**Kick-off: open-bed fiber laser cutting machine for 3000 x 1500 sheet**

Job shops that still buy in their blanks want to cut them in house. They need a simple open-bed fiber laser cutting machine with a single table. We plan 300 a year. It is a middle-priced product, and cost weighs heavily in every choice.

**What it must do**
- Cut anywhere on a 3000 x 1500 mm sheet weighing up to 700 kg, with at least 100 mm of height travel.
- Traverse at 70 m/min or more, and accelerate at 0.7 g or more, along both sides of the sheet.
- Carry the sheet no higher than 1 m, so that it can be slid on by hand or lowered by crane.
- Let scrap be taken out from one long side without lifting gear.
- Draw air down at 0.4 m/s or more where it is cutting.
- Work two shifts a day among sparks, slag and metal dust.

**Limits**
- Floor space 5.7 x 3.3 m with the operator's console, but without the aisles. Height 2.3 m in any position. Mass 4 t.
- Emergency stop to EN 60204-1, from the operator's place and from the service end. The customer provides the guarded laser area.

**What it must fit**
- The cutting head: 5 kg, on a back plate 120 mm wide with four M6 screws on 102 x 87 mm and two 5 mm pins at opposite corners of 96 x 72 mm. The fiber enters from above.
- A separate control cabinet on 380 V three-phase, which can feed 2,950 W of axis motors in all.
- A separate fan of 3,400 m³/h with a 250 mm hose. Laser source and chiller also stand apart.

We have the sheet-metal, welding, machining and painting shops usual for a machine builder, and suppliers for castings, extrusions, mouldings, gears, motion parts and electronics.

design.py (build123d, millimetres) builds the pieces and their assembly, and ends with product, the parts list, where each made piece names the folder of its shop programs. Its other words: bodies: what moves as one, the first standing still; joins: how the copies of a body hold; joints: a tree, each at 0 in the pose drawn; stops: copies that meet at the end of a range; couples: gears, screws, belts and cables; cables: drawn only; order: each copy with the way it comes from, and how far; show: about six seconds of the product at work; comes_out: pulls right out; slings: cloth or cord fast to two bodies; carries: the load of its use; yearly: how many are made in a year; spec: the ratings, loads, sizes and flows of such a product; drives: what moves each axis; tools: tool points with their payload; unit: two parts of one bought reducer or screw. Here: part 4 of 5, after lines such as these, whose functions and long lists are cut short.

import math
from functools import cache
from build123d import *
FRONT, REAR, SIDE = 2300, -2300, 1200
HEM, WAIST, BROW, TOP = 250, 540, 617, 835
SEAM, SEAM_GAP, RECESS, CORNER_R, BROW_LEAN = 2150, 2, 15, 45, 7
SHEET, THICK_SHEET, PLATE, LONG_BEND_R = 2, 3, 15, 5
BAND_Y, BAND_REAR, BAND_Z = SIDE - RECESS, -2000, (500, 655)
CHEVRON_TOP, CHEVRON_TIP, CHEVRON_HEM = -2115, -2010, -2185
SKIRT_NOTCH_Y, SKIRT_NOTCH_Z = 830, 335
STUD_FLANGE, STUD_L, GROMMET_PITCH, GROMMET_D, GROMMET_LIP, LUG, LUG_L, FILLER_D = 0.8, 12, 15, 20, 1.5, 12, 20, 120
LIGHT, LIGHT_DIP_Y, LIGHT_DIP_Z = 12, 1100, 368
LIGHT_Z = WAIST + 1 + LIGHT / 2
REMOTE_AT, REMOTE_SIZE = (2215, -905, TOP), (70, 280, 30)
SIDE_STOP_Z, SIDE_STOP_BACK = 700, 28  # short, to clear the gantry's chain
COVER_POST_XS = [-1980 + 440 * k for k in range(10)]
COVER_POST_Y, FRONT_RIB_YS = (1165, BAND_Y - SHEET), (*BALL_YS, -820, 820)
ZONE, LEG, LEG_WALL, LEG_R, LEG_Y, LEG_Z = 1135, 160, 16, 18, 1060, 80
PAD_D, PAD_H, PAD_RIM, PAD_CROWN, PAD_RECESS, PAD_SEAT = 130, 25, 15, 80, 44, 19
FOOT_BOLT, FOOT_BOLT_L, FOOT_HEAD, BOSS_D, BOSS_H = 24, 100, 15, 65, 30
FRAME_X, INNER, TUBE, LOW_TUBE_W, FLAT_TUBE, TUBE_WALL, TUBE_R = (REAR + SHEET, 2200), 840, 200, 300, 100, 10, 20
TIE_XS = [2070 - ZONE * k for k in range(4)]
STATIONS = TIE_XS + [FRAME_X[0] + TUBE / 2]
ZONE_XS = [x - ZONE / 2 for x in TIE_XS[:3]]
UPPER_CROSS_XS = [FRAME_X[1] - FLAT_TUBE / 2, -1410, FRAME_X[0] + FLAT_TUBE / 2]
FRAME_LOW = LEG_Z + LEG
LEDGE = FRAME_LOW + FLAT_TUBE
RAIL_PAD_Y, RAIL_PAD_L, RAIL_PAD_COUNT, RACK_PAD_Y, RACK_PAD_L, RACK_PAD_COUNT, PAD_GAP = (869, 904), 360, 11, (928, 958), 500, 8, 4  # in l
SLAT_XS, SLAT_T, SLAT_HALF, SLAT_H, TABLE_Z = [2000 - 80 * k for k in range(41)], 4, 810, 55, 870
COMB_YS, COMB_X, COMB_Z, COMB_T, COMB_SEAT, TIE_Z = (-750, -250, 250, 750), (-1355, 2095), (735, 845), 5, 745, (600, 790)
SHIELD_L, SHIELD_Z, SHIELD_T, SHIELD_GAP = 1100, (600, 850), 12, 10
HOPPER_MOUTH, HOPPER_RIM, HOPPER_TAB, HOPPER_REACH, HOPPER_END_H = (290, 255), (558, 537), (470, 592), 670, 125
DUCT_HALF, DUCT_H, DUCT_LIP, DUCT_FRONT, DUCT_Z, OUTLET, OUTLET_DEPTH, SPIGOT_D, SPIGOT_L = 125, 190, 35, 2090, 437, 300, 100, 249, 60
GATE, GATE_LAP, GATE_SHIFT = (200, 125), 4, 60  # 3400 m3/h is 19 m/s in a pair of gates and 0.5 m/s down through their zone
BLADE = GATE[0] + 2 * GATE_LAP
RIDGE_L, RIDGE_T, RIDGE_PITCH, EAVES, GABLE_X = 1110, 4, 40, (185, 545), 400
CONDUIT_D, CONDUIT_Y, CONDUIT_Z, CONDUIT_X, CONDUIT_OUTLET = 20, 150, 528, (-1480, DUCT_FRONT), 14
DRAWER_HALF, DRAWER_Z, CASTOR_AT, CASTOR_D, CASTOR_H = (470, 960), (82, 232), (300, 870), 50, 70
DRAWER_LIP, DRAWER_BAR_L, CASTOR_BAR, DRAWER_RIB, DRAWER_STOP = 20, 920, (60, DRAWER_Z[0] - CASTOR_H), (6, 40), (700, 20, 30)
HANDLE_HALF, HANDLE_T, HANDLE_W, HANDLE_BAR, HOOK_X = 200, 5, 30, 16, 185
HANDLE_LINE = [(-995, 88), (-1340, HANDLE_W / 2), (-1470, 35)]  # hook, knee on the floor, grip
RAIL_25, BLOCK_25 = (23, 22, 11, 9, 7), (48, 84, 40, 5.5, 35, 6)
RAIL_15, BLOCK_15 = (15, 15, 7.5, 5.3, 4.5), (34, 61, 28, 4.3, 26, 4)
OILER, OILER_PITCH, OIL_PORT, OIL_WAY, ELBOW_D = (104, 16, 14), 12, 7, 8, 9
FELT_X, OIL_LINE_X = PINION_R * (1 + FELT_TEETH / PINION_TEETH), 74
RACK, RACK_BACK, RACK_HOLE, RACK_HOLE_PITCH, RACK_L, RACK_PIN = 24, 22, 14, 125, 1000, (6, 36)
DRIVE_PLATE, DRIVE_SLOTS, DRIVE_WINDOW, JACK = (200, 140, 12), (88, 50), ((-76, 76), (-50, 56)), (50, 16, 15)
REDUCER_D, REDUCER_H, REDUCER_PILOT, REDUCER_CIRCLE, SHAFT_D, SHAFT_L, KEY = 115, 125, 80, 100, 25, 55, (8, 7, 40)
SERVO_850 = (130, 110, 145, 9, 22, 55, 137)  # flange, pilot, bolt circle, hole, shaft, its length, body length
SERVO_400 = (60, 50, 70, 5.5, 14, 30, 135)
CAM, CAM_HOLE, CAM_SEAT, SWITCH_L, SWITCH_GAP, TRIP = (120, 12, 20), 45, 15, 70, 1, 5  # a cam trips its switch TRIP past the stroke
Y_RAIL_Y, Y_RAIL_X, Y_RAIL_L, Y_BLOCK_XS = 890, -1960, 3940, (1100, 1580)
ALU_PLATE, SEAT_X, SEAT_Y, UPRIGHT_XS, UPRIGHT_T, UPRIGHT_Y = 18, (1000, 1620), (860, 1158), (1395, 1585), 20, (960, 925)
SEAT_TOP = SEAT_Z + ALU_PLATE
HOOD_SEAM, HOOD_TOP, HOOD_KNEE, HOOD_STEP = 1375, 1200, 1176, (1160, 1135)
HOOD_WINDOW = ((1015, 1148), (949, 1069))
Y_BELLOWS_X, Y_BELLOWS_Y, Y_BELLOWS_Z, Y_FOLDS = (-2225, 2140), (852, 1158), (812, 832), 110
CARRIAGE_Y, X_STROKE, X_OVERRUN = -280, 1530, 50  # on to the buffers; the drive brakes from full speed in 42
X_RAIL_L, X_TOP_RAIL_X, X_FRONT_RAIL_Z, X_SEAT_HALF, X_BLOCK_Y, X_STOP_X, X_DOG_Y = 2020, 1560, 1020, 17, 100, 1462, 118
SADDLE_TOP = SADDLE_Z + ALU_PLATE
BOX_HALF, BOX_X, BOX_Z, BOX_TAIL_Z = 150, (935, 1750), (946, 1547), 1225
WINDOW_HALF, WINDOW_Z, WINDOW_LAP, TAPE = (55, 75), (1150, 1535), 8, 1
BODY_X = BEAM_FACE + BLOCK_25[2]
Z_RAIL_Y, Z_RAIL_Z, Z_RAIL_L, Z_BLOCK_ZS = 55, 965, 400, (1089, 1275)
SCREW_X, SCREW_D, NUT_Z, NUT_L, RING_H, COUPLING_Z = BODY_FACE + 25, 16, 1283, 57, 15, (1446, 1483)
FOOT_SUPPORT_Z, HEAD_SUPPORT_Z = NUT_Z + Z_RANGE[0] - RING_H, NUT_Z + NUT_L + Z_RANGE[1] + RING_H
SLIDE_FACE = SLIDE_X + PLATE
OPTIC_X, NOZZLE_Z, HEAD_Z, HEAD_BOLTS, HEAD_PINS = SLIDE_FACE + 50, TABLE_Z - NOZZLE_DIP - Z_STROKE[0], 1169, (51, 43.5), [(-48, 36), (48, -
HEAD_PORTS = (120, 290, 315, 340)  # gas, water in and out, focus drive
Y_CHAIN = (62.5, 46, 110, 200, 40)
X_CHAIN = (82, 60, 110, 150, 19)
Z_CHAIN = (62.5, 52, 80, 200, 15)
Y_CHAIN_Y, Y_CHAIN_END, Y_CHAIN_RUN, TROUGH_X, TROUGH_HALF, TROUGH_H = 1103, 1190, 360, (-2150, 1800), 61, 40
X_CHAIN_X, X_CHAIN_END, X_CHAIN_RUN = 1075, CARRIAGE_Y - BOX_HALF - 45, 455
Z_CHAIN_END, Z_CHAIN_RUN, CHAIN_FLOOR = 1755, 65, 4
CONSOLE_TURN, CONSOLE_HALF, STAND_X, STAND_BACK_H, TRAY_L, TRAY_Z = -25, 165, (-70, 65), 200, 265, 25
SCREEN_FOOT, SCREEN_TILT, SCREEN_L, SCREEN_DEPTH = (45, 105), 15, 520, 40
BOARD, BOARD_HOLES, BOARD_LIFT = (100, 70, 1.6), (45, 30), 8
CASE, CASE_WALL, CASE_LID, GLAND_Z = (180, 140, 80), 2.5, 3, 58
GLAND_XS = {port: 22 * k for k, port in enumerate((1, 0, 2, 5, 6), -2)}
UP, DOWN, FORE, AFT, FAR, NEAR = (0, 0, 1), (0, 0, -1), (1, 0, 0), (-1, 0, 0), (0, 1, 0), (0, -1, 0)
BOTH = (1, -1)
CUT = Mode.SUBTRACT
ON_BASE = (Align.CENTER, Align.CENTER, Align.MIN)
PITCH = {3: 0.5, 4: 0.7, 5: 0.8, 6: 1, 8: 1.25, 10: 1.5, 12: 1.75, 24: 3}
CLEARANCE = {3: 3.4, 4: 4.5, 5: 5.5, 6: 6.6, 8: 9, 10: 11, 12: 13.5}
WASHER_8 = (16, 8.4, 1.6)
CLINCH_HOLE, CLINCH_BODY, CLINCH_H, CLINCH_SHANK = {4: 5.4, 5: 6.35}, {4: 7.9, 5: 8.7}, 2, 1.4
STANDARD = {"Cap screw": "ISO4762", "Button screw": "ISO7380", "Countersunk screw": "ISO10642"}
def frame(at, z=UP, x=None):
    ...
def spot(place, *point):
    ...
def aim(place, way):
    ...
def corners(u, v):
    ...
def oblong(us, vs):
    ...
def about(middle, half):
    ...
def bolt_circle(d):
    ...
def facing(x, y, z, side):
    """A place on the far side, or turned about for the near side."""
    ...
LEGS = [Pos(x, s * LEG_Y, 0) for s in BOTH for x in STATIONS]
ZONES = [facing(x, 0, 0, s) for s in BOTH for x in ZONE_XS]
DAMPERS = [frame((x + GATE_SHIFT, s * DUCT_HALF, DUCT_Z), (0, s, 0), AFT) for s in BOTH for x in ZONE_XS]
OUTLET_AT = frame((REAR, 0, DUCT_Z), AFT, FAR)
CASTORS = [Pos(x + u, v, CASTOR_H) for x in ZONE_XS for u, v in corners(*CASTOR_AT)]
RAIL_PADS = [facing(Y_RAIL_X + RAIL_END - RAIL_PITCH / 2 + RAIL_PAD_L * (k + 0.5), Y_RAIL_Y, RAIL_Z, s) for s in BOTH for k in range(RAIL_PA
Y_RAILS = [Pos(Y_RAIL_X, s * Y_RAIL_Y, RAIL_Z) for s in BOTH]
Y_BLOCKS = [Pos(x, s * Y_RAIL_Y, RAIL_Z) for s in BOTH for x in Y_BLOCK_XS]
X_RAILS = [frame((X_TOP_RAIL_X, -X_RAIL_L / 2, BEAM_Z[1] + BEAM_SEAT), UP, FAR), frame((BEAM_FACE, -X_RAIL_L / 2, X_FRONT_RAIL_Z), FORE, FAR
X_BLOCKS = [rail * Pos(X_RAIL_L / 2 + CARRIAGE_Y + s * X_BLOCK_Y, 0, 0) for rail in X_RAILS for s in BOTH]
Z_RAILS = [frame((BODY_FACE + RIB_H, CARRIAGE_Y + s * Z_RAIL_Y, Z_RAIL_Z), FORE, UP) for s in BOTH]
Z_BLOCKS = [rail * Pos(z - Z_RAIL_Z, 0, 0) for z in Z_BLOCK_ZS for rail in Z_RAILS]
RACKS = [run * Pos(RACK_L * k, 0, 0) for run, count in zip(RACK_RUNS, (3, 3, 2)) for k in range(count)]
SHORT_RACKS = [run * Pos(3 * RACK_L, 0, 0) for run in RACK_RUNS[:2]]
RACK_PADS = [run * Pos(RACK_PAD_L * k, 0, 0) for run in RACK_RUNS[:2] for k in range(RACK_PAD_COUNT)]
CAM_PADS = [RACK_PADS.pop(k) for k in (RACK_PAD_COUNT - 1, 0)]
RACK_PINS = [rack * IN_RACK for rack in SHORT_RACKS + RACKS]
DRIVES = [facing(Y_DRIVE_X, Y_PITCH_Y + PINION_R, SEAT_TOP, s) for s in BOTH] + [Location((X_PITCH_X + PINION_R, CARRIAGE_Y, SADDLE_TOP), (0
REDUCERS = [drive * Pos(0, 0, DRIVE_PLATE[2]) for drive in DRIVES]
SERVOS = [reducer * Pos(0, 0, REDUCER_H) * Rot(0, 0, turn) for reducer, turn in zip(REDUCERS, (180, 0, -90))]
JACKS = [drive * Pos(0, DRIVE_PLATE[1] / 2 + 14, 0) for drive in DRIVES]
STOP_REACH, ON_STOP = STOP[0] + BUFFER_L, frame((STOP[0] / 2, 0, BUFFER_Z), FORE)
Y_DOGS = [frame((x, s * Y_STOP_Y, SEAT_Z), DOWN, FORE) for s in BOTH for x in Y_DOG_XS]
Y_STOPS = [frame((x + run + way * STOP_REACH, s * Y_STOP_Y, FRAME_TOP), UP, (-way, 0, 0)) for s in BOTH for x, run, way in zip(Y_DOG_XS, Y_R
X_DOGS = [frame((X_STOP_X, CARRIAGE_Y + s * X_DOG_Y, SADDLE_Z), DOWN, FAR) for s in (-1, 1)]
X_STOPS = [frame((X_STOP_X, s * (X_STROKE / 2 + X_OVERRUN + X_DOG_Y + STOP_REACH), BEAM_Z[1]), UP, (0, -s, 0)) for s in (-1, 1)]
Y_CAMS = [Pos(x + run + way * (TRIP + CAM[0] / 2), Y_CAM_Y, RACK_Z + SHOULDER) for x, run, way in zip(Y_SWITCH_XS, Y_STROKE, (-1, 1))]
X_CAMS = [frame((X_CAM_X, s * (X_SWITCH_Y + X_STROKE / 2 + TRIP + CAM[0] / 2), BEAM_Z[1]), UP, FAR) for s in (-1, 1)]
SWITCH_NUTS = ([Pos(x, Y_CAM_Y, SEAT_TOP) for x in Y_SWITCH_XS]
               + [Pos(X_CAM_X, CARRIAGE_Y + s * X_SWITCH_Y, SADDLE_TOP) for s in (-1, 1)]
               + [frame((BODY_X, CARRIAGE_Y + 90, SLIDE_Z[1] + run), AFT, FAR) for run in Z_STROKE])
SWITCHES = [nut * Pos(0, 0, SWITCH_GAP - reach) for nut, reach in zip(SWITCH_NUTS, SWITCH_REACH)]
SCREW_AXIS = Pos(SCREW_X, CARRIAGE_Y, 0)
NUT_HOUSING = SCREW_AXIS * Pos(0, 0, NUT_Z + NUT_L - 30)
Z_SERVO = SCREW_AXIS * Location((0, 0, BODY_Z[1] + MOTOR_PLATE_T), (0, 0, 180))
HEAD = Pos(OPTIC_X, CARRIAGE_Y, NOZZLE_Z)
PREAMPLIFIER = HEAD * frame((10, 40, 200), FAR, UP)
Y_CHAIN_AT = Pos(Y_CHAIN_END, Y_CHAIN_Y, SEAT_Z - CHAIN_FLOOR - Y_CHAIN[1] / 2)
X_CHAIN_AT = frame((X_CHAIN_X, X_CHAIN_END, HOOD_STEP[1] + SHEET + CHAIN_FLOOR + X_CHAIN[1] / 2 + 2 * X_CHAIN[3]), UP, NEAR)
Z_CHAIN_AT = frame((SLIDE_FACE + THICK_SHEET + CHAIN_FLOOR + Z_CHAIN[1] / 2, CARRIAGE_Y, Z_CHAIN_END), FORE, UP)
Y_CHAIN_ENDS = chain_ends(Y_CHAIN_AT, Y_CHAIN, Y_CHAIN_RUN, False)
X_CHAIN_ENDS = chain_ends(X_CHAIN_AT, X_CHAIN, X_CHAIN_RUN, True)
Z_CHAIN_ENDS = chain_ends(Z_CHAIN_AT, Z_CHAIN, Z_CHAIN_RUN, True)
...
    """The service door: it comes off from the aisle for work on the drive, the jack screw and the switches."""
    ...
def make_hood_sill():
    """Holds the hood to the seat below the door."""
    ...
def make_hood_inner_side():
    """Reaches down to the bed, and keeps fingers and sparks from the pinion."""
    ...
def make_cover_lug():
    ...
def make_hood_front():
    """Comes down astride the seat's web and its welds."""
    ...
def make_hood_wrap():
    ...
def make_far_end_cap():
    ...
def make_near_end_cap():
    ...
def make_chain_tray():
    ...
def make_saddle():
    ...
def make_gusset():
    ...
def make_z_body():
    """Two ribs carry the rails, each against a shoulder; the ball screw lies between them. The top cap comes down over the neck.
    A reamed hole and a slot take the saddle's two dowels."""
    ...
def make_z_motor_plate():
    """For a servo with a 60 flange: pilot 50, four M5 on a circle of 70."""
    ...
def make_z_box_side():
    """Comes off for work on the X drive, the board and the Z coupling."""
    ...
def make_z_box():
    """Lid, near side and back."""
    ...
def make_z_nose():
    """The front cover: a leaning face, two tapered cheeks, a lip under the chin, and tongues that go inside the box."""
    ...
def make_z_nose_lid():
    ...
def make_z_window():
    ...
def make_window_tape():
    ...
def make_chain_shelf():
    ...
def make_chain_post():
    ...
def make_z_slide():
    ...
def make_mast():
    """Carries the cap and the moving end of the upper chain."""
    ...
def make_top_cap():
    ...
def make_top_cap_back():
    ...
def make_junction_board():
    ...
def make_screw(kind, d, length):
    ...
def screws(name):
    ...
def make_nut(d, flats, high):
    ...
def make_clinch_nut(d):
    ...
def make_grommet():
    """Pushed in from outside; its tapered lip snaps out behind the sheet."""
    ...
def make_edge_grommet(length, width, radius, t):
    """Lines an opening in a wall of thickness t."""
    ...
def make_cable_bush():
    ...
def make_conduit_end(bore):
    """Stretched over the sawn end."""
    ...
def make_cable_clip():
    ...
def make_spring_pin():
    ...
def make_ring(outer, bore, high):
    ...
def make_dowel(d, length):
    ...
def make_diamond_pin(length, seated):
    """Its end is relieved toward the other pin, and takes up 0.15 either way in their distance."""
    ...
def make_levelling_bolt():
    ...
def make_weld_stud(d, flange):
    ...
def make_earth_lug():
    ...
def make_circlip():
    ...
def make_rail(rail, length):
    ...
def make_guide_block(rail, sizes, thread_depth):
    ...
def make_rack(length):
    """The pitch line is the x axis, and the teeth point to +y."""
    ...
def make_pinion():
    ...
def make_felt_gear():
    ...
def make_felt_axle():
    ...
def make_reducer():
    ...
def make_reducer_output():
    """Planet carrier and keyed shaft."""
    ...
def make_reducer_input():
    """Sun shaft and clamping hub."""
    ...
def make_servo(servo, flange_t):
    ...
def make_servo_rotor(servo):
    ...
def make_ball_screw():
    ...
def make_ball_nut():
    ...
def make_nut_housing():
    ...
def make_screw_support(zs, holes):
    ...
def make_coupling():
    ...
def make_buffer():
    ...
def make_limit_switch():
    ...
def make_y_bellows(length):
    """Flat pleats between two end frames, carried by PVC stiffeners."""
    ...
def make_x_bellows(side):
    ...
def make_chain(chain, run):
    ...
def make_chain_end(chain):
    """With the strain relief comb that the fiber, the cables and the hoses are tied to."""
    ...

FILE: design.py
# Bought: head and equipment
def make_cutting_head():
    """Nozzle, ceramic ring and sensor cone; lens drawers and centring knobs; QBH socket with the fiber's plug."""
    back, mid = SLIDE_FACE - OPTIC_X, HEAD_Z - NOZZLE_Z
    with BuildPart() as p:
        turned([(0, 0), (2.5, 0), (11, 10), (14, 10), (14, 22), (20, 22), (20, 36), (24, 36), (33, 60), (36, 60), (36, 95), (0, 95)])
        turned([(0, 355), (20, 355), (20, 410), (17, 410), (17, 425), (13, 425), (13, 500), (7, 530), (0, 530)])
        prism("Z", corners(40, 40), (95, 355), radius=6)
        block((back, back + 10), about(0, 60), about(mid, 55))
        prisms("X", [oblong(about(0, 28), (z, z + 18)) for z in (108, 140, 320)], (40, 44))
        rods(14, [(40, s * 22, 185) for s in BOTH], FORE, 12)
        rods(12, [(10, -40, z) for z in HEAD_PORTS], NEAR, 16)
        turned([(0, 0), (0.75, 0), (12, 95), (0, 95)], CUT)
        rods(CLEARANCE[6], [(back, y, mid + z) for y, z in corners(*HEAD_BOLTS)], FORE, 10, CUT)
        rods(5.01, [(back, y, mid + z) for y, z in HEAD_PINS], FORE, 5.5, CUT)
        rods(PREAMPLIFIER_SCREWS.d, [spot(HEAD.inverse() * PREAMPLIFIER, *hole, 0) for hole in PREAMPLIFIER_HOLES], NEAR, 8, CUT)
    return p.part


def flanged_case(flange, flange_t, case, high, holes, d):
    prism("Z", corners(*flange), (0, flange_t), radius=3)
    prism("Z", corners(*case), (0, high), radius=2)
    bores(CLEARANCE[d], holes, (0, flange_t))


def make_preamplifier():
    with BuildPart() as p:
        flanged_case((41, 16), 2, (28, 16), 24, PREAMPLIFIER_HOLES, 4)
    return p.part


def make_connector():
    with BuildPart() as p:
        flanged_case((70, 22), 4, (58, 18), 28, CONNECTOR_HOLES, 4)
        block(about(0, 52), about(0, 14), (-12, 0))
        block(about(0, 53), about(0, 14), (16, 28), CUT)
    return p.part


def make_cable_entry():
    with BuildPart() as p:
        flanged_case((58, 20), 4, (46, 20), 14, ENTRY_HOLES, 4)
        bores(10, [(GROMMET_PITCH * k, 0) for k in range(-2, 3)], (0, 14))
    return p.part


def make_gas_valves():
    with BuildPart() as p:
        flanged_case((110, 40), 5, (90, 30), 45, VALVE_HOLES, 5)
        rods(40, [(-60, 0, 45), (-10, 0, 45)], UP, 55)
        block((25, 80), about(0, 25), (45, 135))
    return p.part

def make_oil_pump():
    with BuildPart() as p:
        flanged_case((105, 65), 5, (85, 65), 120, PUMP_HOLES, 5)
        prism("Z", corners(60, 50), (120, 190), radius=10)
        rods(20, [(72, 0, 120)], UP, 15)
    return p.part


def make_filler_lid():
    r = FILLER_D / 2 - 0.5
    with BuildPart() as p:
        turned([(0, 0), (r - 2, 0), (r - 2, -10), (r, -10), (r, 0), (r + 6, 0), (r + 5, 2), (7, 2), (7, 16), (16, 18), (16, 24), (14, 26), (0, 26)])
    return p.part


def make_oil_distributor():
    with BuildPart() as p:
        Box(*OILER, align=ON_BASE)
        rods(8, [(k * OILER_PITCH, 0, OIL_PORT) for k in range(-3, 4)], FAR, OILER[1])
        bores(CLEARANCE[5], OILER_HOLES, (0, OILER[2]))
    return p.part


def make_oil_elbow():
    with BuildPart() as p:
        turned([(1, -8), (2.5, -8), (2.5, 0), (ELBOW_D / 2, 0), (ELBOW_D / 2, 11), (0, 11), (0, OIL_PORT), (1, OIL_PORT)])
        prism("Z", hexagon(8), (11, 14))
    return p.part


def make_board_case():
    half_x, half_y, high = CASE[0] / 2, CASE[1] / 2, CASE[2]
    glands = [(x, half_y - CASE_WALL, GLAND_Z) for x in GLAND_XS.values()]
    with BuildPart() as p:
        prism("Z", corners(half_x, half_y), (0, high), radius=6)
        prism("Z", corners(half_x - CASE_WALL, half_y - CASE_WALL), (CASE_WALL, high), CUT, 4)
        rods(13, lifted("Z", CASE_HOLES, 0), UP, high)
        rods(17, glands, FAR, 20)
        rods(7.5, glands, FAR, 20, CUT)
        bores(CASE_SCREWS.d, CASE_HOLES, (high - CASE_SCREWS.length, high))
        bores(CLEARANCE[3], corners(*BOARD_HOLES), (0, CASE_WALL))
    return p.part


def make_case_lid():
    with BuildPart() as p:
        prism("Z", corners(CASE[0] / 2, CASE[1] / 2), (0, CASE_LID), radius=6)
        bores(CLEARANCE[4], CASE_HOLES, (0, CASE_LID))
    return p.part


def make_damper():
    tail, half = 1.5 * BLADE, GATE[1] / 2 + GATE_LAP
    with BuildPart() as p:
        flanged_case((BLADE / 2 + 12, 80), 4, (BLADE / 2 + 12, half + 3), 18, DAMPER_HOLES, 4)
        block((0, tail + 19), about(0, half + 3), (4, 18))
        rods(32, [(tail, 0, 22)], FORE, BLADE + 60)
        prism("Z", corners(GATE[0] / 2, GATE[1] / 2), (0, 18), CUT, 5)
        block((-BLADE / 2, tail), about(0, half + 0.05), about(11, 1.05), CUT)
        block((tail - BLADE - 6, tail), about(0, 3.05), (11, 18), CUT)
        rods(6.1, [(tail, 0, 22)], FORE, BLADE + 20, CUT)
    return p.part


def make_damper_blade():
    tail = 1.5 * BLADE
    with BuildPart() as p:
        block((tail - BLADE, tail), about(0, GATE[1] / 2 + GATE_LAP), about(11, 1))
        block((tail - 6, tail), about(0, 3), (11, 26))
        rods(5.9, [(tail, 0, 22)], FORE, BLADE + 15)
    return p.part


def make_ball_unit():
    """The top of the ball is level with the slat tips."""
    with BuildPart() as p:
        turned([(0, 0), (36, 0), (36, 3), (25, 3), (22, 14), (13, 27), (0, 27)])
        with Locations((0, 0, TABLE_Z - TOP - 12.7)):
            Sphere(12.7)
        bores(CLEARANCE[4], BALL_HOLES, (0, 3))
    return p.part


def make_castor():
    axle = CASTOR_D / 2 - CASTOR_H
    with BuildPart() as p:
        prism("X", [(-20, 0), (20, 0), (9, axle - 8), (-9, axle - 8)], about(0, 15))
        block(about(0, 11), about(0, CASTOR_D), (-CASTOR_H, -12), CUT)
        rods(8, [(-15, 0, axle)], FORE, 30)
        prism("Z", corners(30, 25), (-THICK_SHEET, 0), radius=5)
        bores(CLEARANCE[6], CASTOR_HOLES, (-THICK_SHEET, 0))
    return p.part


def make_light_strip():
    """Runs along both recesses and round the corners, and dips across the front."""
    def plan(out):
        return oblong((CHEVRON_TIP - 200, FRONT + out), about(0, BAND_Y + out))
    low = LIGHT_Z - LIGHT / 2
    with BuildPart() as p:
        prism("Z", plan(LIGHT), (low, low + LIGHT), radius=CORNER_R + LIGHT)
        prism("Z", plan(0), (low, low + LIGHT), CUT, CORNER_R)
        prisms("Z", [oblong((REAR, CHEVRON_TIP), about(0, SIDE)), oblong((SEAM, FRONT + LIGHT), about(0, LIGHT_DIP_Y))], (low, low + LIGHT), CUT)
        with BuildSketch(Plane.YZ.offset(FRONT - SHEET)):
            with BuildLine():
                for up in (0, LIGHT):
                    ThreePointArc((-LIGHT_DIP_Y, low + up), (0, LIGHT_DIP_Z + up), (LIGHT_DIP_Y, low + up))
                for y in about(0, LIGHT_DIP_Y):
                    Line((y, low), (y, low + LIGHT))
            make_face()
        extrude(amount=LIGHT + SHEET, dir=FORE)  # with the foam tape that backs it across the skirt's notch
        prisms("X", [oblong((s * (SKIRT_NOTCH_Y - 2), s * LIGHT_DIP_Y), (HEM, BROW)) for s in BOTH], (FRONT - SHEET, FRONT), CUT)
    return own(p, DATUM["light"])


def make_touch_screen():
    with BuildPart() as p:
        prism("X", oblong(about(0, CONSOLE_HALF - 5), (5, SCREEN_L - 5)), (SHEET, SCREEN_DEPTH), radius=4)
        block((SCREEN_DEPTH - 1, SCREEN_DEPTH), about(0, 140), about(SCREEN_L / 2, 240), CUT)
        rods(SCREEN_SCREWS.d, [(SHEET, *hole) for hole in VESA], FORE, 8, CUT)
    return p.part


def make_keypad(size, keys):
    with BuildPart() as p:
        prism("Z", corners(size[0] / 2, size[1] / 2), (0, size[2] - 2), radius=10)
        with Locations((0, 0, size[2] - 2)):
            with GridLocations(18, 18, *keys):
                Box(14, 14, 2, align=ON_BASE)
    return p.part


def make_button(knob, high, back=40):
    with BuildPart() as p:
        turned([(0, -back), (11, -back), (11, 0), (15, 0), (15, 6), (10, 6), (10, high - 8), (knob / 2, high - 8), (knob / 2, high - 3), (knob / 2 - 5, high), (0, high)])
    return p.part


def at(places, piece):
    return [place * piece for place in places]


def both(name, x=None):
    return [datum(name, s, x) for s in BOTH]


if __name__ == "__main__":
    assembly = Compound(children=[
        datum("lower tube") * make_far_lower_tube(),  # Far lower tube-1
        datum("lower tube", -1) * make_near_lower_tube(),  # Near lower tube-1
        datum("top tube") * make_far_top_tube(),  # Far top tube-1
        datum("top tube", -1) * make_near_top_tube(),  # Near top tube-1
        datum("lower tube", 1, FRAME_X[1]) * make_cable_tube_cap(),  # Cable tube cap-1
        datum("lower tube", -1, FRAME_X[1]) * make_lower_tube_cap(),  # Lower tube cap-1
        *at(both("top tube", FRAME_X[1]), make_top_tube_cap()),  # Top tube cap
        *at([Pos(x, s * (INNER + TUBE / 2), LEDGE) for s in BOTH for x in STATIONS], make_frame_post()),  # Frame post
        *at([datum("lower cross tube", x=x) for x in STATIONS], make_lower_cross_tube()),  # Lower cross tube
        *at([datum("upper cross tube", x=x) for x in UPPER_CROSS_XS], make_upper_cross_tube()),  # Upper cross tube
        datum("leg") * make_console_leg(),  # Console leg-1
        *at([leg * Pos(0, 0, LEG_Z) for leg in LEGS[1:]], make_leg()),  # Leg
        *at([leg * Pos(0, 0, LEG_Z - BOSS_H) for leg in LEGS], make_foot_boss()),  # Foot boss
        *at([leg * frame((0, 0, PAD_SEAT + FOOT_HEAD), DOWN) for leg in LEGS], make_levelling_bolt()),  # Levelling bolt
        *at([leg * frame((0, 0, LEG_Z - BOSS_H), DOWN) for leg in LEGS], make_nut(FOOT_BOLT, 36, 12)),  # Foot lock nut
        *at(LEGS, make_foot_pad()),  # Foot pad
        *at(RAIL_PADS, make_rail_pad()),  # Rail pad
        *at(RACK_PADS, make_rack_pad()),  # Rack pad
        *at(CAM_PADS, make_cam_pad()),  # Cam pad
        *at([facing(x, COVER_POST_Y[1], HEM + SHEET, s) for s in BOTH for x in COVER_POST_XS[1:]], make_cover_post()),  # Cover post
        *at([facing(*DATUM["cover post"].position, s) for s in BOTH], make_rear_cover_post()),  # Rear cover post
        *at([Pos(FRAME_X[1], y, HEM + SHEET) for y in FRONT_RIB_YS], make_front_rib()),  # Front rib
        *at([facing(x, 0, COMB_SEAT, s) for x, s in zip(TIE_XS, 2 * BOTH)], make_cross_tie()),  # Cross tie
        *at([Pos(x, 0, LEDGE) for x in TIE_XS], make_bulkhead()),  # Bulkhead
        *at([Pos(0, s * CONDUIT_Y, CONDUIT_Z) for s in BOTH], make_conduit()),  # Conduit
        *at([frame((CONDUIT_X[0], s * CONDUIT_Y, CONDUIT_Z), AFT) for s in BOTH], make_conduit_end(CONDUIT_D - 2 * SHEET)),  # Conduit bush
        *at([frame((CONDUIT_X[1], s * CONDUIT_Y, CONDUIT_Z), FORE) for s in BOTH], make_conduit_end(0)),  # Conduit cap
        *at([Pos(0, y, COMB_SEAT) for y in COMB_YS], make_slat_carrier()),  # Slat carrier
        *at([Pos(x, 0, TABLE_Z - SLAT_H) for x in SLAT_XS], make_slat()),  # Slat
        *at([zone * datum("shield", x=0) for zone in ZONES], make_heat_shield()),  # Heat shield
        *at([place * Pos(0, 0, -SHIELD_T - SHIELD_GAP) for place in SHIELD_SCREWS.places], make_ring(30, 11, SHIELD_GAP)),  # Shield spacer
        *at([zone * datum("hopper", x=0) for zone in ZONES], make_hopper()),  # Hopper
        *at([zone * Pos(0, INNER - HOPPER_REACH, HOPPER_MOUTH[1]) for zone in ZONES], make_hopper_end()),  # Hopper end
        datum("duct") * make_duct(),  # Duct-1
        datum("duct") * make_duct_floor(),  # Duct floor-1
        *at(DAMPERS, make_damper()),  # Damper
        *at(DAMPERS, make_damper_blade()),  # Damper blade
        datum("duct") * make_outlet_plate(),  # Outlet plate-1
        OUTLET_AT * make_outlet_box(),  # Outlet box-1
        OUTLET_AT * Pos(0, 0, OUTLET_DEPTH) * make_exhaust_spigot(),  # Exhaust spigot-1
        *at([datum("ridge", x=x) for x in ZONE_XS], make_ridge_guard()),  # Ridge guard
        *at([datum("ridge", x=x + s * GABLE_X) for x in ZONE_XS for s in BOTH], make_ridge_gable()),  # Ridge gable
        *at([Pos(x, DRAWER_HALF[1] + DRAWER_STOP[1] / 2, FRAME_LOW) for x in ZONE_XS], make_drawer_stop()),  # Drawer stop
        *at([Pos(x, 0, DRAWER_Z[0]) for x in ZONE_XS], make_scrap_drawer()),  # Scrap drawer
        *at([Pos(x, s * CASTOR_AT[1], DRAWER_Z[0]) for x in ZONE_XS for s in BOTH], make_castor_bar()),  # Castor bar
        *at([Pos(x, s * CASTOR_AT[1] / 3, DRAWER_Z[0]) for x in ZONE_XS for s in BOTH], make_drawer_rib()),  # Drawer rib
        *at([datum("handle", x=x + s * HOOK_X) for x in ZONE_XS for s in BOTH], make_drawer_hook()),  # Drawer hook
        *at([datum("handle", x=x) for x in about(ZONE_XS[0], HANDLE_HALF)], make_handle_arm()),  # Handle arm
        *at([Pos(ZONE_XS[0], *end) for end in HANDLE_LINE[::2]], make_handle_bar()),  # Handle bar
        *at(CASTORS, make_castor()),  # Castor
        *at([castor * frame((-10.9, 0, CASTOR_D / 2 - CASTOR_H), FORE) for castor in CASTORS], make_ring(CASTOR_D, 8.1, 21.8)),  # Castor wheel
        datum("service plate") * make_service_plate(),  # Service plate-1
        GAS_VALVES * make_gas_valves(),  # Gas valves-1
        datum("pump shelf") * make_pump_shelf(),  # Pump shelf-1
        OIL_PUMP * make_oil_pump(),  # Oil pump-1
        BOARD_CASE * make_board_case(),  # Board case-1
        BOARD_CASE * Pos(0, 0, CASE[2]) * make_case_lid(),  # Case lid-1
        *at(BOARDS, make_junction_board()),  # Junction board
        *at([board * Pos(*hole, -BOARD_LIFT) for board in BOARDS for hole in corners(*BOARD_HOLES)], make_ring(6, 3.2, BOARD_LIFT)),  # Board spacer
        datum("trough") * make_chain_trough(),  # Chain trough-1
        Y_CHAIN_AT * make_chain(Y_CHAIN, Y_CHAIN_RUN),  # Y cable chain-1
        *at(Y_CHAIN_ENDS, make_chain_end(Y_CHAIN)),  # Y chain end
        *at(BELLOWS_PLATES, make_bellows_plate()),  # Bellows plate
        *at([facing(x, BELLOWS_MID, SEAT_MID, s) for x, s in zip((Y_BELLOWS_X[0], SEAT_X[0]), BOTH)], make_y_bellows(SEAT_X[0] - Y_BELLOWS_X[0])),  # Rear bellows
        *at([facing(x, BELLOWS_MID, SEAT_MID, s) for x, s in zip((SEAT_X[1], Y_BELLOWS_X[1]), BOTH)], make_y_bellows(Y_BELLOWS_X[1] - SEAT_X[1])),  # Front bellows
        datum("beam") * make_x_bellows(1),  # Far beam bellows-1
        datum("beam") * make_x_bellows(-1),  # Near beam bellows-1
        *at(Y_RAILS, make_rail(RAIL_25, Y_RAIL_L)),  # Y rail
        *at(RACKS, make_rack(RACK_L)),  # Rack
        *at(SHORT_RACKS, make_rack(RACK_L // 2)),  # Short rack
        *at(RACK_PINS, make_spring_pin()),  # Rack pin
        *at(Y_CAMS + X_CAMS, make_switch_cam()),  # Switch cam
        *at(Y_STOPS + Y_DOGS + X_STOPS + X_DOGS, make_stop_block()),  # Stop block
        *at([stop * ON_STOP for stop in Y_STOPS + X_STOPS], make_buffer()),  # Buffer

        datum("upper panel") * make_far_upper_panel(),  # Far upper panel-1
        datum("upper panel", -1) * make_near_upper_panel(),  # Near upper panel-1
        datum("lower panel") * make_far_lower_panel(),  # Far lower panel-1
        datum("lower panel", -1) * make_near_lower_panel(),  # Near lower panel-1
        *at(both("band"), make_side_band()),  # Side band
        datum("rear cover") * make_rear_cover(),  # Rear cover-1
        datum("rear deck") * make_rear_deck(),  # Rear deck-1
        FILLER * make_filler_lid(),  # Filler lid-1
        CONNECTORS[0] * make_connector(),  # Power connector-1
        CONNECTORS[1] * make_connector(),  # Signal connector-1
        *at(ENTRIES, make_cable_entry()),  # Cable entry
        *at(EARTHS, make_ring(11, 6.4, 0.7)),  # Toothed lock washer
        *at([earth * Pos(0, 0, 0.7) for earth in EARTHS], make_earth_lug()),  # Earth lug
        *at([earth * Pos(0, 0, 1.7) for earth in EARTHS], make_screw(CAP, 6, 12)),  # Earth screw
        EARTHS[11] * frame((0, 0, -SHEET), DOWN) * make_nut(6, 10, 5.2),  # Earth nut-1
        datum("skirt") * make_front_skirt(),  # Front skirt-1
        datum("skirt") * make_front_panel(),  # Front panel-1
        datum("brow") * make_front_brow(),  # Front brow-1
        BROW_FACE * make_front_fascia(),  # Front fascia-1
        datum("front deck") * make_front_deck(),  # Front deck-1
        *at(SKIRT_STUDS + BROW_STUDS, make_weld_stud(5, 6.5)),  # Weld stud
        *at([stud * Pos(0, 0, SHEET) for stud in SKIRT_STUDS + BROW_STUDS], make_nut(5, 8, 4.7)),  # Stud nut
        *at(BALL_UNITS, make_ball_unit()),  # Ball transfer unit
        datum("light") * make_light_strip(),  # LED light strip-1
        Pos(*REMOTE_AT) * make_keypad(REMOTE_SIZE, (3, 10)),  # Hand remote-1

        datum("console flange") * make_console_flange(),  # Console flange-1
        datum("console arm") * make_console_arm(),  # Console arm-1
        datum("console arm") * make_console_socket(),  # Console socket-1
        datum("console arm") * make_console_post(),  # Console post-1
        COLLAR * make_console_collar(),  # Console collar-1
        CONSOLE * make_console_stand(),  # Console stand-1
        CONSOLE * Pos(0, 0, THICK_SHEET) * make_console_base(),  # Console base-1
        CONSOLE * make_console_back(),  # Console back-1
        CONSOLE * make_keyboard_tray(),  # Keyboard tray-1
        SCREEN * make_screen_housing(),  # Screen housing-1
        SCREEN * make_touch_screen(),  # Touch screen-1
        CONSOLE * Pos(STAND_X[1] + 110, 0, TRAY_Z) * make_keypad((110, 285, 12), (5, 15)),  # Keyboard-1
        *at([CONSOLE * frame((STAND_X[1], BUTTON_YS[0], BUTTON_Z), FORE), REAR_BUTTON], make_button(40, 30)),  # Emergency stop button
        *at(SIDE_STOPS, make_button(40, 30, SIDE_STOP_BACK)),  # Side stop button
        CONSOLE * frame((STAND_X[1], BUTTON_YS[1], BUTTON_Z), FORE) * make_button(22, 15),  # Start button-1
        *at([CONSOLE * frame((STAND_X[1] - THICK_SHEET, y, BUTTON_Z), AFT) for y in BUTTON_YS] + [stop * frame((0, 0, -SHEET), DOWN) for stop in (REAR_BUTTON, *SIDE_STOPS)], make_nut(22, 27, 6)),  # Button nut
        *at(BUSHES, make_cable_bush()),  # Cable bush
        CABLE_CLIP * make_cable_clip(),  # Cable clip-1

        *at(Y_BLOCKS + X_BLOCKS, make_guide_block(RAIL_25, BLOCK_25, 8)),  # Guide block 25
        datum("seat base") * make_far_seat_base(),  # Far seat base-1
        datum("seat base", -1) * make_near_seat_base(),  # Near seat base-1
        *at([facing(x, SEAT_Y[1], SEAT_TOP, s) for s in BOTH for x in UPRIGHT_XS], make_seat_upright()),  # Seat upright
        *at(both("seat web"), make_seat_web()),  # Seat web
        *at([facing(*DATUM["seat top"].position, s) * Rot(180, 0, 0) for s in BOTH], make_seat_top()),  # Seat top
        datum("beam") * make_beam(),  # Beam-1
        *at(BEAM_DOWELS, make_dowel(8, 30)),  # Beam dowel
        *at(X_RAILS, make_rail(RAIL_25, X_RAIL_L)),  # X rail
        *at(DRIVES, make_drive_plate()),  # Drive plate
        *at([drive * Pos(*hole, DRIVE_PLATE[2]) for drive in DRIVES for hole in corners(*DRIVE_SLOTS)], make_ring(*WASHER_8)),  # Drive washer
        *at(JACKS, make_jack_block()),  # Jack block
        *at(REDUCERS, make_reducer()),  # Reducer
        *at(REDUCERS, make_reducer_output()),  # Reducer output
        *at(REDUCERS, make_reducer_input()),  # Reducer input
        *at(SERVOS, make_servo(SERVO_850, 12)),  # Servo motor
        *at(SERVOS, make_servo_rotor(SERVO_850)),  # Servo rotor
        *at(DRIVES, make_pinion()),  # Pinion
        *at([reducer * Pos(0, 0, -SHAFT_L - 5) for reducer in REDUCERS], make_ring(36, 10.5, 4)),  # Pinion washer
        *at([drive * Pos(FELT_X, 0, 0) for drive in DRIVES], make_felt_gear()),  # Felt gear
        *at([drive * Pos(FELT_X, 0, 0) for drive in DRIVES], make_felt_axle()),  # Felt axle
        *at(OILERS, make_oil_distributor()),  # Oil distributor
        *at(SWITCHES[:4] + SWITCHES[5:], make_limit_switch()),  # Limit switch
        SWITCHES[4] * make_limit_switch(),  # Lower limit switch-1
        *at(SWITCH_NUTS, make_nut(8, 13, 4)),  # Switch nut
        *at(both("hood side"), make_hood_side()),  # Hood side
        *at(both("hood side"), make_hood_sill()),  # Hood sill
        *at(both("hood inner side"), make_hood_inner_side()),  # Hood inner side
        *at(both("hood wrap"), make_hood_wrap()),  # Hood wrap
        *at([facing(*DATUM["hood front"].position, s) for s in BOTH], make_hood_front()),  # Hood front
        datum("end cap") * make_far_end_cap(),  # Far end cap-1
        datum("end cap", -1) * make_near_end_cap(),  # Near end cap-1
        datum("tray") * make_chain_tray(),  # Chain tray-1
        X_CHAIN_AT * make_chain(X_CHAIN, X_CHAIN_RUN),  # X cable chain-1
        *at(X_CHAIN_ENDS, make_chain_end(X_CHAIN)),  # X chain end
        *at([end * frame((*hole, -t), DOWN) for end, t in zip(X_CHAIN_ENDS + Z_CHAIN_ENDS, (SHEET, THICK_SHEET, THICK_SHEET, THICK_SHEET + SHEET)) for hole in CHAIN_HOLES], make_nut(5, 8, 4.7)),  # Chain nut

        datum("saddle") * make_saddle(),  # Saddle-1
        *at([Pos(BODY_X, y, SADDLE_TOP) for y in about(CARRIAGE_Y, GUSSET_Y)], make_gusset()),  # Gusset
        datum("body") * make_z_body(),  # Z body-1
        *at(BODY_DOWELS, make_dowel(8, 30)),  # Body dowel
        *at(Z_RAILS, make_rail(RAIL_15, Z_RAIL_L)),  # Z rail
        SCREW_AXIS * Pos(0, 0, FOOT_SUPPORT_Z) * make_ball_screw(),  # Ball screw-1
        SCREW_AXIS * Pos(0, 0, HEAD_SUPPORT_Z) * make_screw_support((0, 25), HEAD_SUPPORT_HOLES),  # Fixed bearing unit-1
        SCREW_AXIS * Pos(0, 0, HEAD_SUPPORT_Z) * make_ring(19, 12, 26),  # Fixed bearing inner rings-1
        SCREW_AXIS * Pos(0, 0, HEAD_SUPPORT_Z + 26) * make_nut(12, 19, 8),  # Bearing lock nut-1
        SCREW_AXIS * Pos(0, 0, FOOT_SUPPORT_Z) * make_screw_support((-20, 0), FOOT_SUPPORT_HOLES),  # Floating bearing unit-1
        SCREW_AXIS * Pos(0, 0, FOOT_SUPPORT_Z - 8) * make_ring(19, 9.99, 8),  # Floating bearing inner ring-1
        SCREW_AXIS * Pos(0, 0, FOOT_SUPPORT_Z - 9) * make_circlip(),  # Circlip-1

        *at([SCREW_AXIS * Pos(0, 0, z) for z in (FOOT_SUPPORT_Z, HEAD_SUPPORT_Z - RING_H)], make_ring(28, 20, RING_H)),  # Buffer ring
        SCREW_AXIS * Pos(0, 0, COUPLING_Z[0]) * make_coupling(),  # Coupling-1
        datum("motor plate") * make_z_motor_plate(),  # Z motor plate-1
        Z_SERVO * make_servo(SERVO_400, 6),  # Z servo motor-1
        Z_SERVO * make_servo_rotor(SERVO_400),  # Z servo rotor-1
        datum("box") * make_z_box(),  # Z box-1
        datum("box") * make_z_box_side(),  # Z box side-1
        datum("box") * make_z_nose(),  # Z nose-1
        datum("box") * make_z_nose_lid(),  # Z nose lid-1
        NOSE_FACE * make_window_tape(),  # Window tape-1
        NOSE_FACE * Pos(TAPE, 0, 0) * make_z_window(),  # Z window-1
        datum("shelf") * make_chain_shelf(),  # Chain shelf-1
        datum("chain post") * make_chain_post(),  # Chain post-1
        Z_CHAIN_AT * make_chain(Z_CHAIN, Z_CHAIN_RUN),  # Z cable chain-1
        *at(Z_CHAIN_ENDS, make_chain_end(Z_CHAIN)),  # Z chain end

        *at(Z_BLOCKS, make_guide_block(RAIL_15, BLOCK_15, 5)),  # Guide block 15
        SCREW_AXIS * Pos(0, 0, NUT_Z) * make_ball_nut(),  # Ball nut-1
        NUT_HOUSING * make_nut_housing(),  # Nut housing-1
        datum("slide") * make_z_slide(),  # Z slide-1
        HEAD_DOWELS[0] * make_dowel(5, 20),  # Head dowel-1
        HEAD_DOWELS[1] * make_diamond_pin(20, PLATE),  # Diamond pin-1
        *at(ELBOWS, make_oil_elbow()),  # Oil elbow
        HEAD * make_cutting_head(),  # Cutting head-1
        PREAMPLIFIER * make_preamplifier(),  # Preamplifier-1
        datum("mast") * make_mast(),  # Mast-1
        datum("mast") * make_top_cap(),  # Top cap-1
        datum("mast") * make_top_cap_back(),  # Top cap back-1

        *at(CLINCH_SEATS[4].values(), make_clinch_nut(4)),  # Clinch nut M4
        *at(CLINCH_SEATS[5].values(), make_clinch_nut(5)),  # Clinch nut M5
        *at(HOOD_LUGS + HOOD_CATCHES + BOX_LUGS, make_cover_lug()),  # Cover lug
        *at(GROMMETS, make_grommet()),  # Grommet
        *at([Pos(sum(HOOD_WINDOW[0]) / 2, s * sum(HOOD_WINDOW[1]) / 2, HOOD_STEP[1] + SHEET) for s in BOTH], make_edge_grommet(*(b - a for a, b in HOOD_WINDOW), 10, 2 * SHEET)),  # Tray grommet
        frame((X_CHAIN_X, CARRIAGE_Y - BOX_HALF, SHELF_Z + 5 + X_CHAIN[1] / 2), NEAR, FORE) * make_edge_grommet(X_CHAIN[2], X_CHAIN[1], 8, SHEET),  # Box grommet-1
        *screws("Button screw M4x8, thread lock"),  # Button screw M4x8, thread lock
        *screws("Button screw M5x10, thread lock"),  # Button screw M5x10, thread lock
        *screws("Button screw M6x12, thread lock"),  # Button screw M6x12, thread lock
        *screws("Cap screw M3x10"),  # Cap screw M3x10
        *screws("Cap screw M3x16"),  # Cap screw M3x16
        *screws("Cap screw M4x12"),  # Cap screw M4x12
        *screws("Cap screw M4x20"),  # Cap screw M4x20
        *screws("Cap screw M4x25"),  # Cap screw M4x25
        *screws("Cap screw M5x10"),  # Cap screw M5x10
        *screws("Cap screw M5x16"),  # Cap screw M5x16
        *screws("Cap screw M5x20"),  # Cap screw M5x20
        *screws("Cap screw M5x25"),  # Cap screw M5x25
        *screws("Cap screw M5x30"),  # Cap screw M5x30
        *screws("Cap screw M6x20"),  # Cap screw M6x20
        *screws("Cap screw M6x25"),  # Cap screw M6x25
        *screws("Cap screw M6x25, thread lock"),  # Cap screw M6x25, thread lock
        *screws("Cap screw M6x30"),  # Cap screw M6x30
        *screws("Cap screw M6x45"),  # Cap screw M6x45
        *screws("Cap screw M8x25"),  # Cap screw M8x25
        *screws("Cap screw M8x35"),  # Cap screw M8x35
        *screws("Cap screw M10x25"),  # Cap screw M10x25
        *screws("Cap screw M10x25, thread lock"),  # Cap screw M10x25, thread lock
        *screws("Cap screw M10x30"),  # Cap screw M10x30
        *screws("Cap screw M10x35"),  # Cap screw M10x35
        *screws("Countersunk screw M5x12, thread lock"),  # Countersunk screw M5x12, thread lock
        *screws("Countersunk screw M5x16, thread lock"),  # Countersunk screw M5x16, thread lock
    ])

STEEL, COLD_ROLLED, ALUMINIUM = "mild steel S235", "steel DC01", "aluminium 6061-T6"
FRAME_PAINT, GREY, WHITE, DARK = "#24292b paint", "#8b9291 paint", "#dfdfdb paint", "#18222a paint"
RACK_SET = "helical rack and pinion set, module 2, 30 teeth, hardened and ground, DIN grade 6"
REDUCER = "planetary reducer 5:1, size 120, backlash under 3 arcmin"
SERVO = "AC servo motor 850 W, 5.4 N m, 3000 rpm at most, with 23-bit encoder"
Z_MOTOR = "AC servo motor 400 W, 1.27 N m, 3000 rpm, with 23-bit encoder and 24 V brake 1.3 N m"
BALL_SCREW = "ball screw SFU1610 with nut"
FIXED_SUPPORT, FLOATING_SUPPORT = "bearing unit BK12, paired angular-contact bearings 7001", "bearing unit BF12, ball bearing 6000"
FELT, CASTOR, BLAST_GATE = "felt oiling gear, module 2, 18 teeth, on its axle", "fixed plate castor with a 50 mm steel wheel, 150 kg", "slide gate 200 x 125 with its 24 V actuator"
CHAINS = {"Y": "energy chain 35 x 94, R200, with end brackets and strain relief combs", "X": "energy chain 50 x 94, R150, with end brackets and strain relief combs", "Z": "energy chain 42 x 64, R200, with end brackets and strain relief combs"}


def made(material, finish, *names):
    return {name: {"folder": name.lower().replace(" ", "_"), "material": material, "finish": finish} for name in names}


def bought(name, material, finish, grams, *threads):
    return {"bought": name, "material": material, "finish": finish, "grams": grams, "threads": [thread for group in threads for thread in group]}


def thread(d, starts, way, length, pitch=None, male=False):
    return [{"male": male, "d": d, "pitch": pitch or PITCH[d], "from": start, "to": tuple(Vector(start) + Vector(way) * length)} for start in starts]


def n(name, first, last=None):
    """The copies first to last of a piece."""
    return [f"{name}-{k}" for k in range(first, (last or first) + 1)]


def one(*names):
    return [f"{name}-1" for name in names]


def every(*patterns):
    return [copy for pattern in patterns for copy in pattern.copies]


def put(copies, way=UP, travel=100):
    return {"put": [copies] if isinstance(copies, str) else copies, "from": way, "travel": travel}


def passed_in(copies, rise, *onward):
    """The step for upright screws that come in from the side, under something."""
    return {"put": copies, "path": [(0, 0, rise), *onward]}


def clinch_nuts(pattern, k=0, of=1):
    return [f"Clinch nut M{pattern.d}-{list(CLINCH_SEATS[pattern.d]).index(screw) + 1}" for screw in pattern.share(k, of)]


def clinched(pattern, k=0, of=1):
    """The steps that press a pattern's nuts in from behind."""
    nuts = dict(zip(pattern.copies, clinch_nuts(pattern)))
    return [put([nuts[screw] for screw in step["put"]], tuple(-v for v in step["from"]), 5) for step in pattern.driven(k, of)]


def aside(name, steps, *path):
    """A group that is built on the bench, and its way from its place outward."""
    return [{"group": name, "steps": steps}, {"put": [f"@{name}"], "path": path}]


def joined(how, firsts, seconds):
    return [[a, b, how] for a in firsts for b in seconds]


pieces = {
    **made(STEEL, FRAME_PAINT, "Far lower tube", "Near lower tube", "Far top tube", "Near top tube", "Frame post", "Lower cross tube", "Upper cross tube", "Leg", "Console leg",
           "Lower tube cap", "Top tube cap", "Rail pad", "Rack pad", "Cover post", "Front rib", "Cross tie", "Hopper", "Hopper end", "Duct", "Duct floor", "Scrap drawer", "Chain trough", "Bellows plate",
           "Cable tube cap", "Cam pad", "Foot boss", "Rear cover post", "Bulkhead", "Conduit", "Outlet plate", "Outlet box", "Exhaust spigot", "Drawer stop", "Castor bar", "Drawer rib", "Drawer hook", "Handle arm", "Handle bar"),
    **made(STEEL, "blackened steel", "Slat carrier", "Slat", "Heat shield", "Ridge guard", "Ridge gable", "Stop block", "Switch cam", "Jack block", "Foot pad"),  # the first five only keep their mill scale
    **made(STEEL, "zinc steel", "Service plate", "Pump shelf"),
    **made(STEEL, GREY, "Front deck", "Cover lug"),
    **made(STEEL, WHITE, "Console flange", "Console arm", "Console socket", "Console post", "Console collar", "Console base"),
    **made(COLD_ROLLED, GREY, "Far upper panel", "Near upper panel", "Front brow", "Rear deck", "Hood side", "Hood sill", "Hood inner side", "Hood front", "Hood wrap", "Far end cap", "Near end cap", "Chain tray", "Z nose", "Z nose lid"),
    **made(COLD_ROLLED, WHITE, "Far lower panel", "Near lower panel", "Front skirt", "Console stand", "Console back", "Keyboard tray", "Screen housing", "Z box", "Z box side", "Chain shelf", "Chain post", "Mast", "Top cap", "Top cap back"),
    **made(COLD_ROLLED, DARK, "Side band", "Rear cover", "Front panel", "Front fascia"),
    **made(ALUMINIUM, FRAME_PAINT, "Far seat base", "Near seat base", "Seat upright", "Seat web", "Seat top", "Beam"),
    **made(ALUMINIUM, "aluminium", "Drive plate", "Saddle", "Gusset", "Z body", "Z motor plate", "Z slide"),
    **made("acrylic", "#122022 plastic", "Z window"),
    **made("FR4", "green plastic", "Junction board"),
    **{name: {"bought": f"{STANDARD[kind]} M{d}x{length}", "finish": "blackened steel"} for name, ((kind, d, length), _) in Screws.stock.items()},
    "Levelling bolt": {"bought": "ISO4017 M24x100"},
    "Foot lock nut": {"bought": "ISO4035 M24"},
    "Stud nut": {"bought": "ISO4032 M5"},
    "Switch nut": {"bought": "ISO4035 M8x1"},
    "Beam dowel": {"bought": "ISO2338 8x30"},
    "Body dowel": {"bought": "ISO2338 8x30"},
    "Head dowel": {"bought": "ISO2338 5x20"},
    "Diamond pin": bought("diamond locating pin 5 x 20, hardened", "steel", "steel", 3),
    "Rack pin": bought("slotted spring pin ISO 8752 6 x 36", "spring steel", "blackened steel", 5),  # drawn as fitted; it is 6.5 across when free
    "Drive washer": {"bought": "ISO7089 M8"},
    "Weld stud": bought("weld stud ISO 13918 PT M5x12", STEEL, "steel", 2, thread(5, [(0, 0, STUD_FLANGE)], UP, STUD_L - STUD_FLANGE, male=True)),
    "Earth screw": {"bought": "ISO4762 M6x12"},
    "Earth nut": {"bought": "ISO4032 M6"},
    "Earth lug": bought("tinned ring terminal M6 for 6 mm2", "copper", "zinc steel", 3),
    "Toothed lock washer": bought("toothed lock washer DIN 6798 A 6.4", "spring steel", "zinc steel", 0.4),
    "Chain nut": {"bought": "ISO4032 M5"},
    "Circlip": bought("circlip DIN 471 10 x 1", "spring steel", "blackened steel", 0.4),
    "Window tape": bought("die-cut acrylic foam tape, 1 mm", "foam", "black rubber", 5),
    **{f"Clinch nut M{d}": bought(f"self-clinching nut S-M{d}-2, hardened", "steel", "zinc steel", 1, thread(d, [(0, 0, -CLINCH_H)], UP, CLINCH_H + CLINCH_SHANK)) for d in CLINCH_HOLE},
    "Grommet": bought("cable grommet for a hole of 20", "rubber", "black rubber", 2),
    "Tray grommet": bought("grommet strip for a 4 mm edge, cut to length", "rubber", "black rubber", 8),
    "Box grommet": bought("grommet strip for a 2 mm edge, cut to length", "rubber", "black rubber", 5),
    "Cable bush": bought("push-in cable grommet sleeve for a hole of 25", "rubber", "black rubber", 5),
    "Conduit bush": bought("slip-on end bush for 20 mm conduit", "rubber", "black rubber", 3),
    "Conduit cap": bought("slip-on end cap for 20 mm conduit", "silicone", "black rubber", 3),
    "Cable clip": bought("rubber-lined cable clamp, 20 mm", "steel", "zinc steel", 12),
    "Board case": bought("junction box 180 x 140 x 80, IP65, with five cable glands", "PC", "light grey plastic", 260, thread(4, lifted("Z", CASE_HOLES, CASE[2]), DOWN, 12)),
    "Case lid": bought("clear lid with gasket for the junction box", "PC", "clear", 90),
    "Filler lid": bought("drop-in inspection lid with knob for a hole of 120", "aluminium", "aluminium", 115),
    "Shield spacer": bought("spacer sleeve 11 x 30 x 10", "steel", "blackened steel", 45),
    "Board spacer": bought("spacer sleeve 3.2 x 6 x 8", "brass", "brass", 1.4),
    "Pinion washer": bought("shaft end washer 10.5 x 36 x 4", "steel", "blackened steel", 29),
    "Y rail": bought("profile rail HGR25, 3940 long", "steel", "steel", 12650),
    "X rail": bought("profile rail HGR25, 2020 long", "steel", "steel", 6480),
    "Z rail": bought("profile rail HGR15, 400 long", "steel", "steel", 580),
    "Guide block 25": bought("linear guide block HGH25CA", "steel", "steel", 510, thread(6, lifted("Z", BLOCK_25_HOLES, BLOCK_25[2]), DOWN, 8)),
    "Guide block 15": bought("linear guide block HGH15CA", "steel", "steel", 180, thread(4, lifted("Z", BLOCK_15_HOLES, BLOCK_15[2]), DOWN, 5)),
    "Rack": bought(RACK_SET, "steel", "steel", 4100),
    "Short rack": bought(RACK_SET, "steel", "steel", 2050),
    "Pinion": bought(RACK_SET, "steel", "steel", 770),
    "Felt gear": bought(FELT, "felt", "#b5382c plastic", 8),
    "Felt axle": bought(FELT, "steel", "steel", 48, thread(8, [(0, 0, 0)], UP, 10, male=True)),
    "Reducer": bought(REDUCER, "steel", "aluminium", 3900, thread(10, lifted("Z", bolt_circle(REDUCER_CIRCLE), 0), UP, 16), thread(8, lifted("Z", bolt_circle(SERVO_850[2]), REDUCER_H), DOWN, 16)),
    "Reducer output": bought(REDUCER, "steel", "steel", 1700, thread(10, [(0, 0, -SHAFT_L)], UP, 24)),
    "Reducer input": bought(REDUCER, "steel", "steel", 400, thread(6, [(HUB_SCREW_AT[0], -1, HUB_SCREW_AT[2])], NEAR, 16)),
    "Servo motor": bought(SERVO, "steel", "black paint", 4100),
    "Servo rotor": bought(SERVO, "steel", "steel", 1400),
    "Z servo motor": bought(Z_MOTOR, "steel", "black paint", 1400),
    "Z servo rotor": bought(Z_MOTOR, "steel", "steel", 350),
    "Ball screw": bought(BALL_SCREW, "steel", "steel", 380, thread(12, [(0, 0, HEAD_SUPPORT_Z - FOOT_SUPPORT_Z + 24)], UP, 26, 1, True)),
    "Ball nut": bought(BALL_SCREW, "steel", "steel", 250),
    "Nut housing": bought("nut housing DSG16H", "aluminium", "aluminium", 150, thread(5, lifted("Z", bolt_circle(38), 20), DOWN, 12), thread(5, lifted("X", HOUSING_HOLES, 20), AFT, 10)),
    "Fixed bearing unit": bought(FIXED_SUPPORT, "steel", "blackened steel", 370),
    "Fixed bearing inner rings": bought(FIXED_SUPPORT, "steel", "steel", 30),
    "Bearing lock nut": bought("lock nut M12x1", "steel", "blackened steel", 12, thread(12, [(0, 0, 0)], UP, 8, 1)),
    "Floating bearing unit": bought(FLOATING_SUPPORT, "steel", "blackened steel", 300),
    "Floating bearing inner ring": bought(FLOATING_SUPPORT, "steel", "steel", 10),
    "Coupling": bought("disc coupling with clamping hubs, 32 x 37, bores 10 and 14", "aluminium", "aluminium", 65, thread(3, [(-0.5, y, z) for _, y, z in COUPLING_SCREWS_AT], AFT, 9)),
    "Buffer": bought("cellular polyurethane buffer 40 x 50 with M8 stud", "rubber", "#c9a227 plastic", 60, thread(8, [(0, 0, 0)], DOWN, 15, male=True)),
    "Buffer ring": bought("self-adhesive polyurethane buffer ring 20 x 28 x 15", "rubber", "#c9a227 plastic", 5),
    **{name: bought(f"inductive proximity sensor M8x1, 2 mm on all metals, 24 V, NPN, normally {state}", "brass", "chrome", 25, thread(8, [(0, 0, 0)], UP, SWITCH_L, 1, True))
       for name, state in (("Limit switch", "closed"), ("Lower limit switch", "open"))},  # the lower one sees the slide until the stroke ends, so all six open at a limit
    "Rear bellows": bought("flat pleated bellows of flame-resistant fabric, 306 wide, on PVC stiffeners, extended", "fabric", "black rubber", 2200),
    "Front bellows": bought("flat pleated bellows of flame-resistant fabric, 306 wide, on PVC stiffeners, folded", "fabric", "black rubber", 2200),
    "Far beam bellows": bought("U-shaped pleated bellows of flame-resistant fabric, right hand", "fabric", "black rubber", 2200),
    "Near beam bellows": bought("U-shaped pleated bellows of flame-resistant fabric, left hand", "fabric", "black rubber", 2200),
    **{f"{axis} cable chain": bought(CHAINS[axis], "PA6-GF30", "black plastic", grams) for axis, grams in (("Y", 4200), ("X", 3300), ("Z", 1500))},
    **{f"{axis} chain end": bought(CHAINS[axis], "steel", "blackened steel", 250) for axis in CHAINS},
    "Cutting head": bought("autofocus fiber laser cutting head, QBH, focal length 125, IP65, with nozzle", "aluminium", "black paint", 4800,
                           thread(4, [spot(HEAD.inverse() * PREAMPLIFIER, *hole, 0) for hole in PREAMPLIFIER_HOLES], NEAR, 8)),
    "Preamplifier": bought("preamplifier of the capacitive height sensor", "aluminium", "aluminium", 90),
    "Gas valves": bought("assist gas manifold with two solenoids and a proportional valve, 24 V 20 W", "aluminium", "aluminium", 2200),
    "Oil pump": bought("timed oil pump 2 l, 24 V 20 W", "ABS", "#d8c58a plastic", 3200),
    "Oil distributor": bought("metering oil distributor, 7 ports for 4 mm tube, spare ports plugged", "brass", "brass", 200),
    "Oil elbow": bought("banjo elbow M5 for 4 mm tube", "brass", "brass", 7, thread(5, [(0, 0, 0)], DOWN, 8, male=True)),
    "Damper": bought(BLAST_GATE, "aluminium", "aluminium", 2400),
    "Damper blade": bought(BLAST_GATE, "steel", "zinc steel", 480),
    "Power connector": bought("heavy-duty panel connector, size 24B, 24 poles and earth, 16 A 500 V, keyed", "aluminium", "grey paint", 300),
    "Signal connector": bought("heavy-duty panel connector, size 24B, modular, 108 poles, 10 A, keyed", "aluminium", "grey paint", 300),
    "Cable entry": bought("split cable entry frame with grommets and strain relief", "PA6", "black plastic", 50),
    "Ball transfer unit": bought("flanged ball transfer unit 25.4", "steel", "zinc steel", 220),
    "Castor": bought(CASTOR, "steel", "zinc steel", 200),
    "Castor wheel": bought(CASTOR, "steel", "blackened steel", 300),
    "LED light strip": bought("blue LED strip in a 12 x 12 silicone diffuser, 24 V 55 W, self-adhesive", "silicone", "#2f9dff plastic", 1200),
    "Hand remote": bought("wireless hand remote", "ABS", "#f59a14 plastic", 280),
    "Keyboard": bought("wireless compact keyboard", "ABS", "black plastic", 330),
    "Touch screen": bought("touch monitor 21.5 inch, 24 V 25 W", "steel", "#1a2226 plastic", 4200, thread(4, lifted("X", VESA, SHEET), FORE, 8)),
    "Emergency stop button": bought("emergency stop switch, size 22, two break contacts", "PA6", "red plastic", 60, thread(22, [(0, 0, 0)], DOWN, 40, 1.5, True)),
    "Side stop button": bought("short emergency stop switch, size 22, two break contacts", "PA6", "red plastic", 50, thread(22, [(0, 0, 0)], DOWN, SIDE_STOP_BACK, 1.5, True)),
    "Start button": bought("push button switch, size 22", "PA6", "black plastic", 35, thread(22, [(0, 0, 0)], DOWN, 40, 1.5, True)),
    "Button nut": bought("fixing nut M22x1.5", "PA6", "black plastic", 3, thread(22, [(0, 0, 0)], UP, 6, 1.5)),
}
for piece, place, nuts in (("Far seat base", "seat base", SWITCH_NUTS[:2]), ("Saddle", "saddle", SWITCH_NUTS[2:4]), ("Z body", "body", SWITCH_NUTS[4:])):
    pieces[piece]["threads"] = thread(8, [spot(DATUM[place].inverse() * nut, 0, 0, 0) for nut in nuts], aim(nuts[0], DOWN), ALU_PLATE, 1)

SIDES = ("Far", "Near")
LOWER_TUBES, TOP_TUBES = (one(*(f"{side} {level} tube" for side in SIDES)) for level in ("lower", "top"))
ALL_LEGS = one("Console leg") + n("Leg", 1, 9)
LOWER_CAPS = one("Cable tube cap", "Lower tube cap")
PAD_ROWS = (n("Rail pad", 1, RAIL_PAD_COUNT) + n("Rack pad", 1, RACK_PAD_COUNT - 2) + n("Cam pad", 1, 2),
            n("Rail pad", RAIL_PAD_COUNT + 1, len(RAIL_PADS)) + n("Rack pad", RACK_PAD_COUNT - 1, len(RACK_PADS)))
DRIVE_NAMES, DRIVE_AXES, DRIVE_BODIES = ("Y far", "Y near", "X"), "YYX", ("gantry", "gantry", "carriage")
DRIVE_PATTERNS = (REDUCER_SCREWS, SERVO_SCREWS, DRIVE_SCREWS, JACK_BLOCK_SCREWS, JACK_SCREWS)


def drive_unit(k):
    """What stands still of a rack drive."""
    return [f"{name}-{k + 1}" for name in ("Drive plate", "Jack block", "Reducer", "Servo motor", "Felt axle")] + n("Drive washer", 4 * k + 1, 4 * k + 4) + [copy for pattern in DRIVE_PATTERNS for copy in pattern.share(k, 3)]


def earthing(*points):
    return [f"{name}-{k}" for k in points for name in ("Toothed lock washer", "Earth lug", "Earth screw")]


def oiler(k):
    return [f"Oil distributor-{k + 1}", *OILER_SCREWS.share(k, 4)]


def hood_lugs(k):
    """Those of a hood's inner side, and those of its door."""
    return n("Cover lug", 8 * k + 1, 8 * k + 4), n("Cover lug", 8 * k + 5, 8 * k + 8) + n("Cover lug", 17 + k)


def drawer(k):
    return [n(name, count * k + 1, count * k + count) for name, count in (("Castor bar", 2), ("Drawer rib", 2), ("Drawer hook", 2), ("Castor", 4), ("Castor wheel", 4))]


bodies = {
    "bed": LOWER_TUBES,
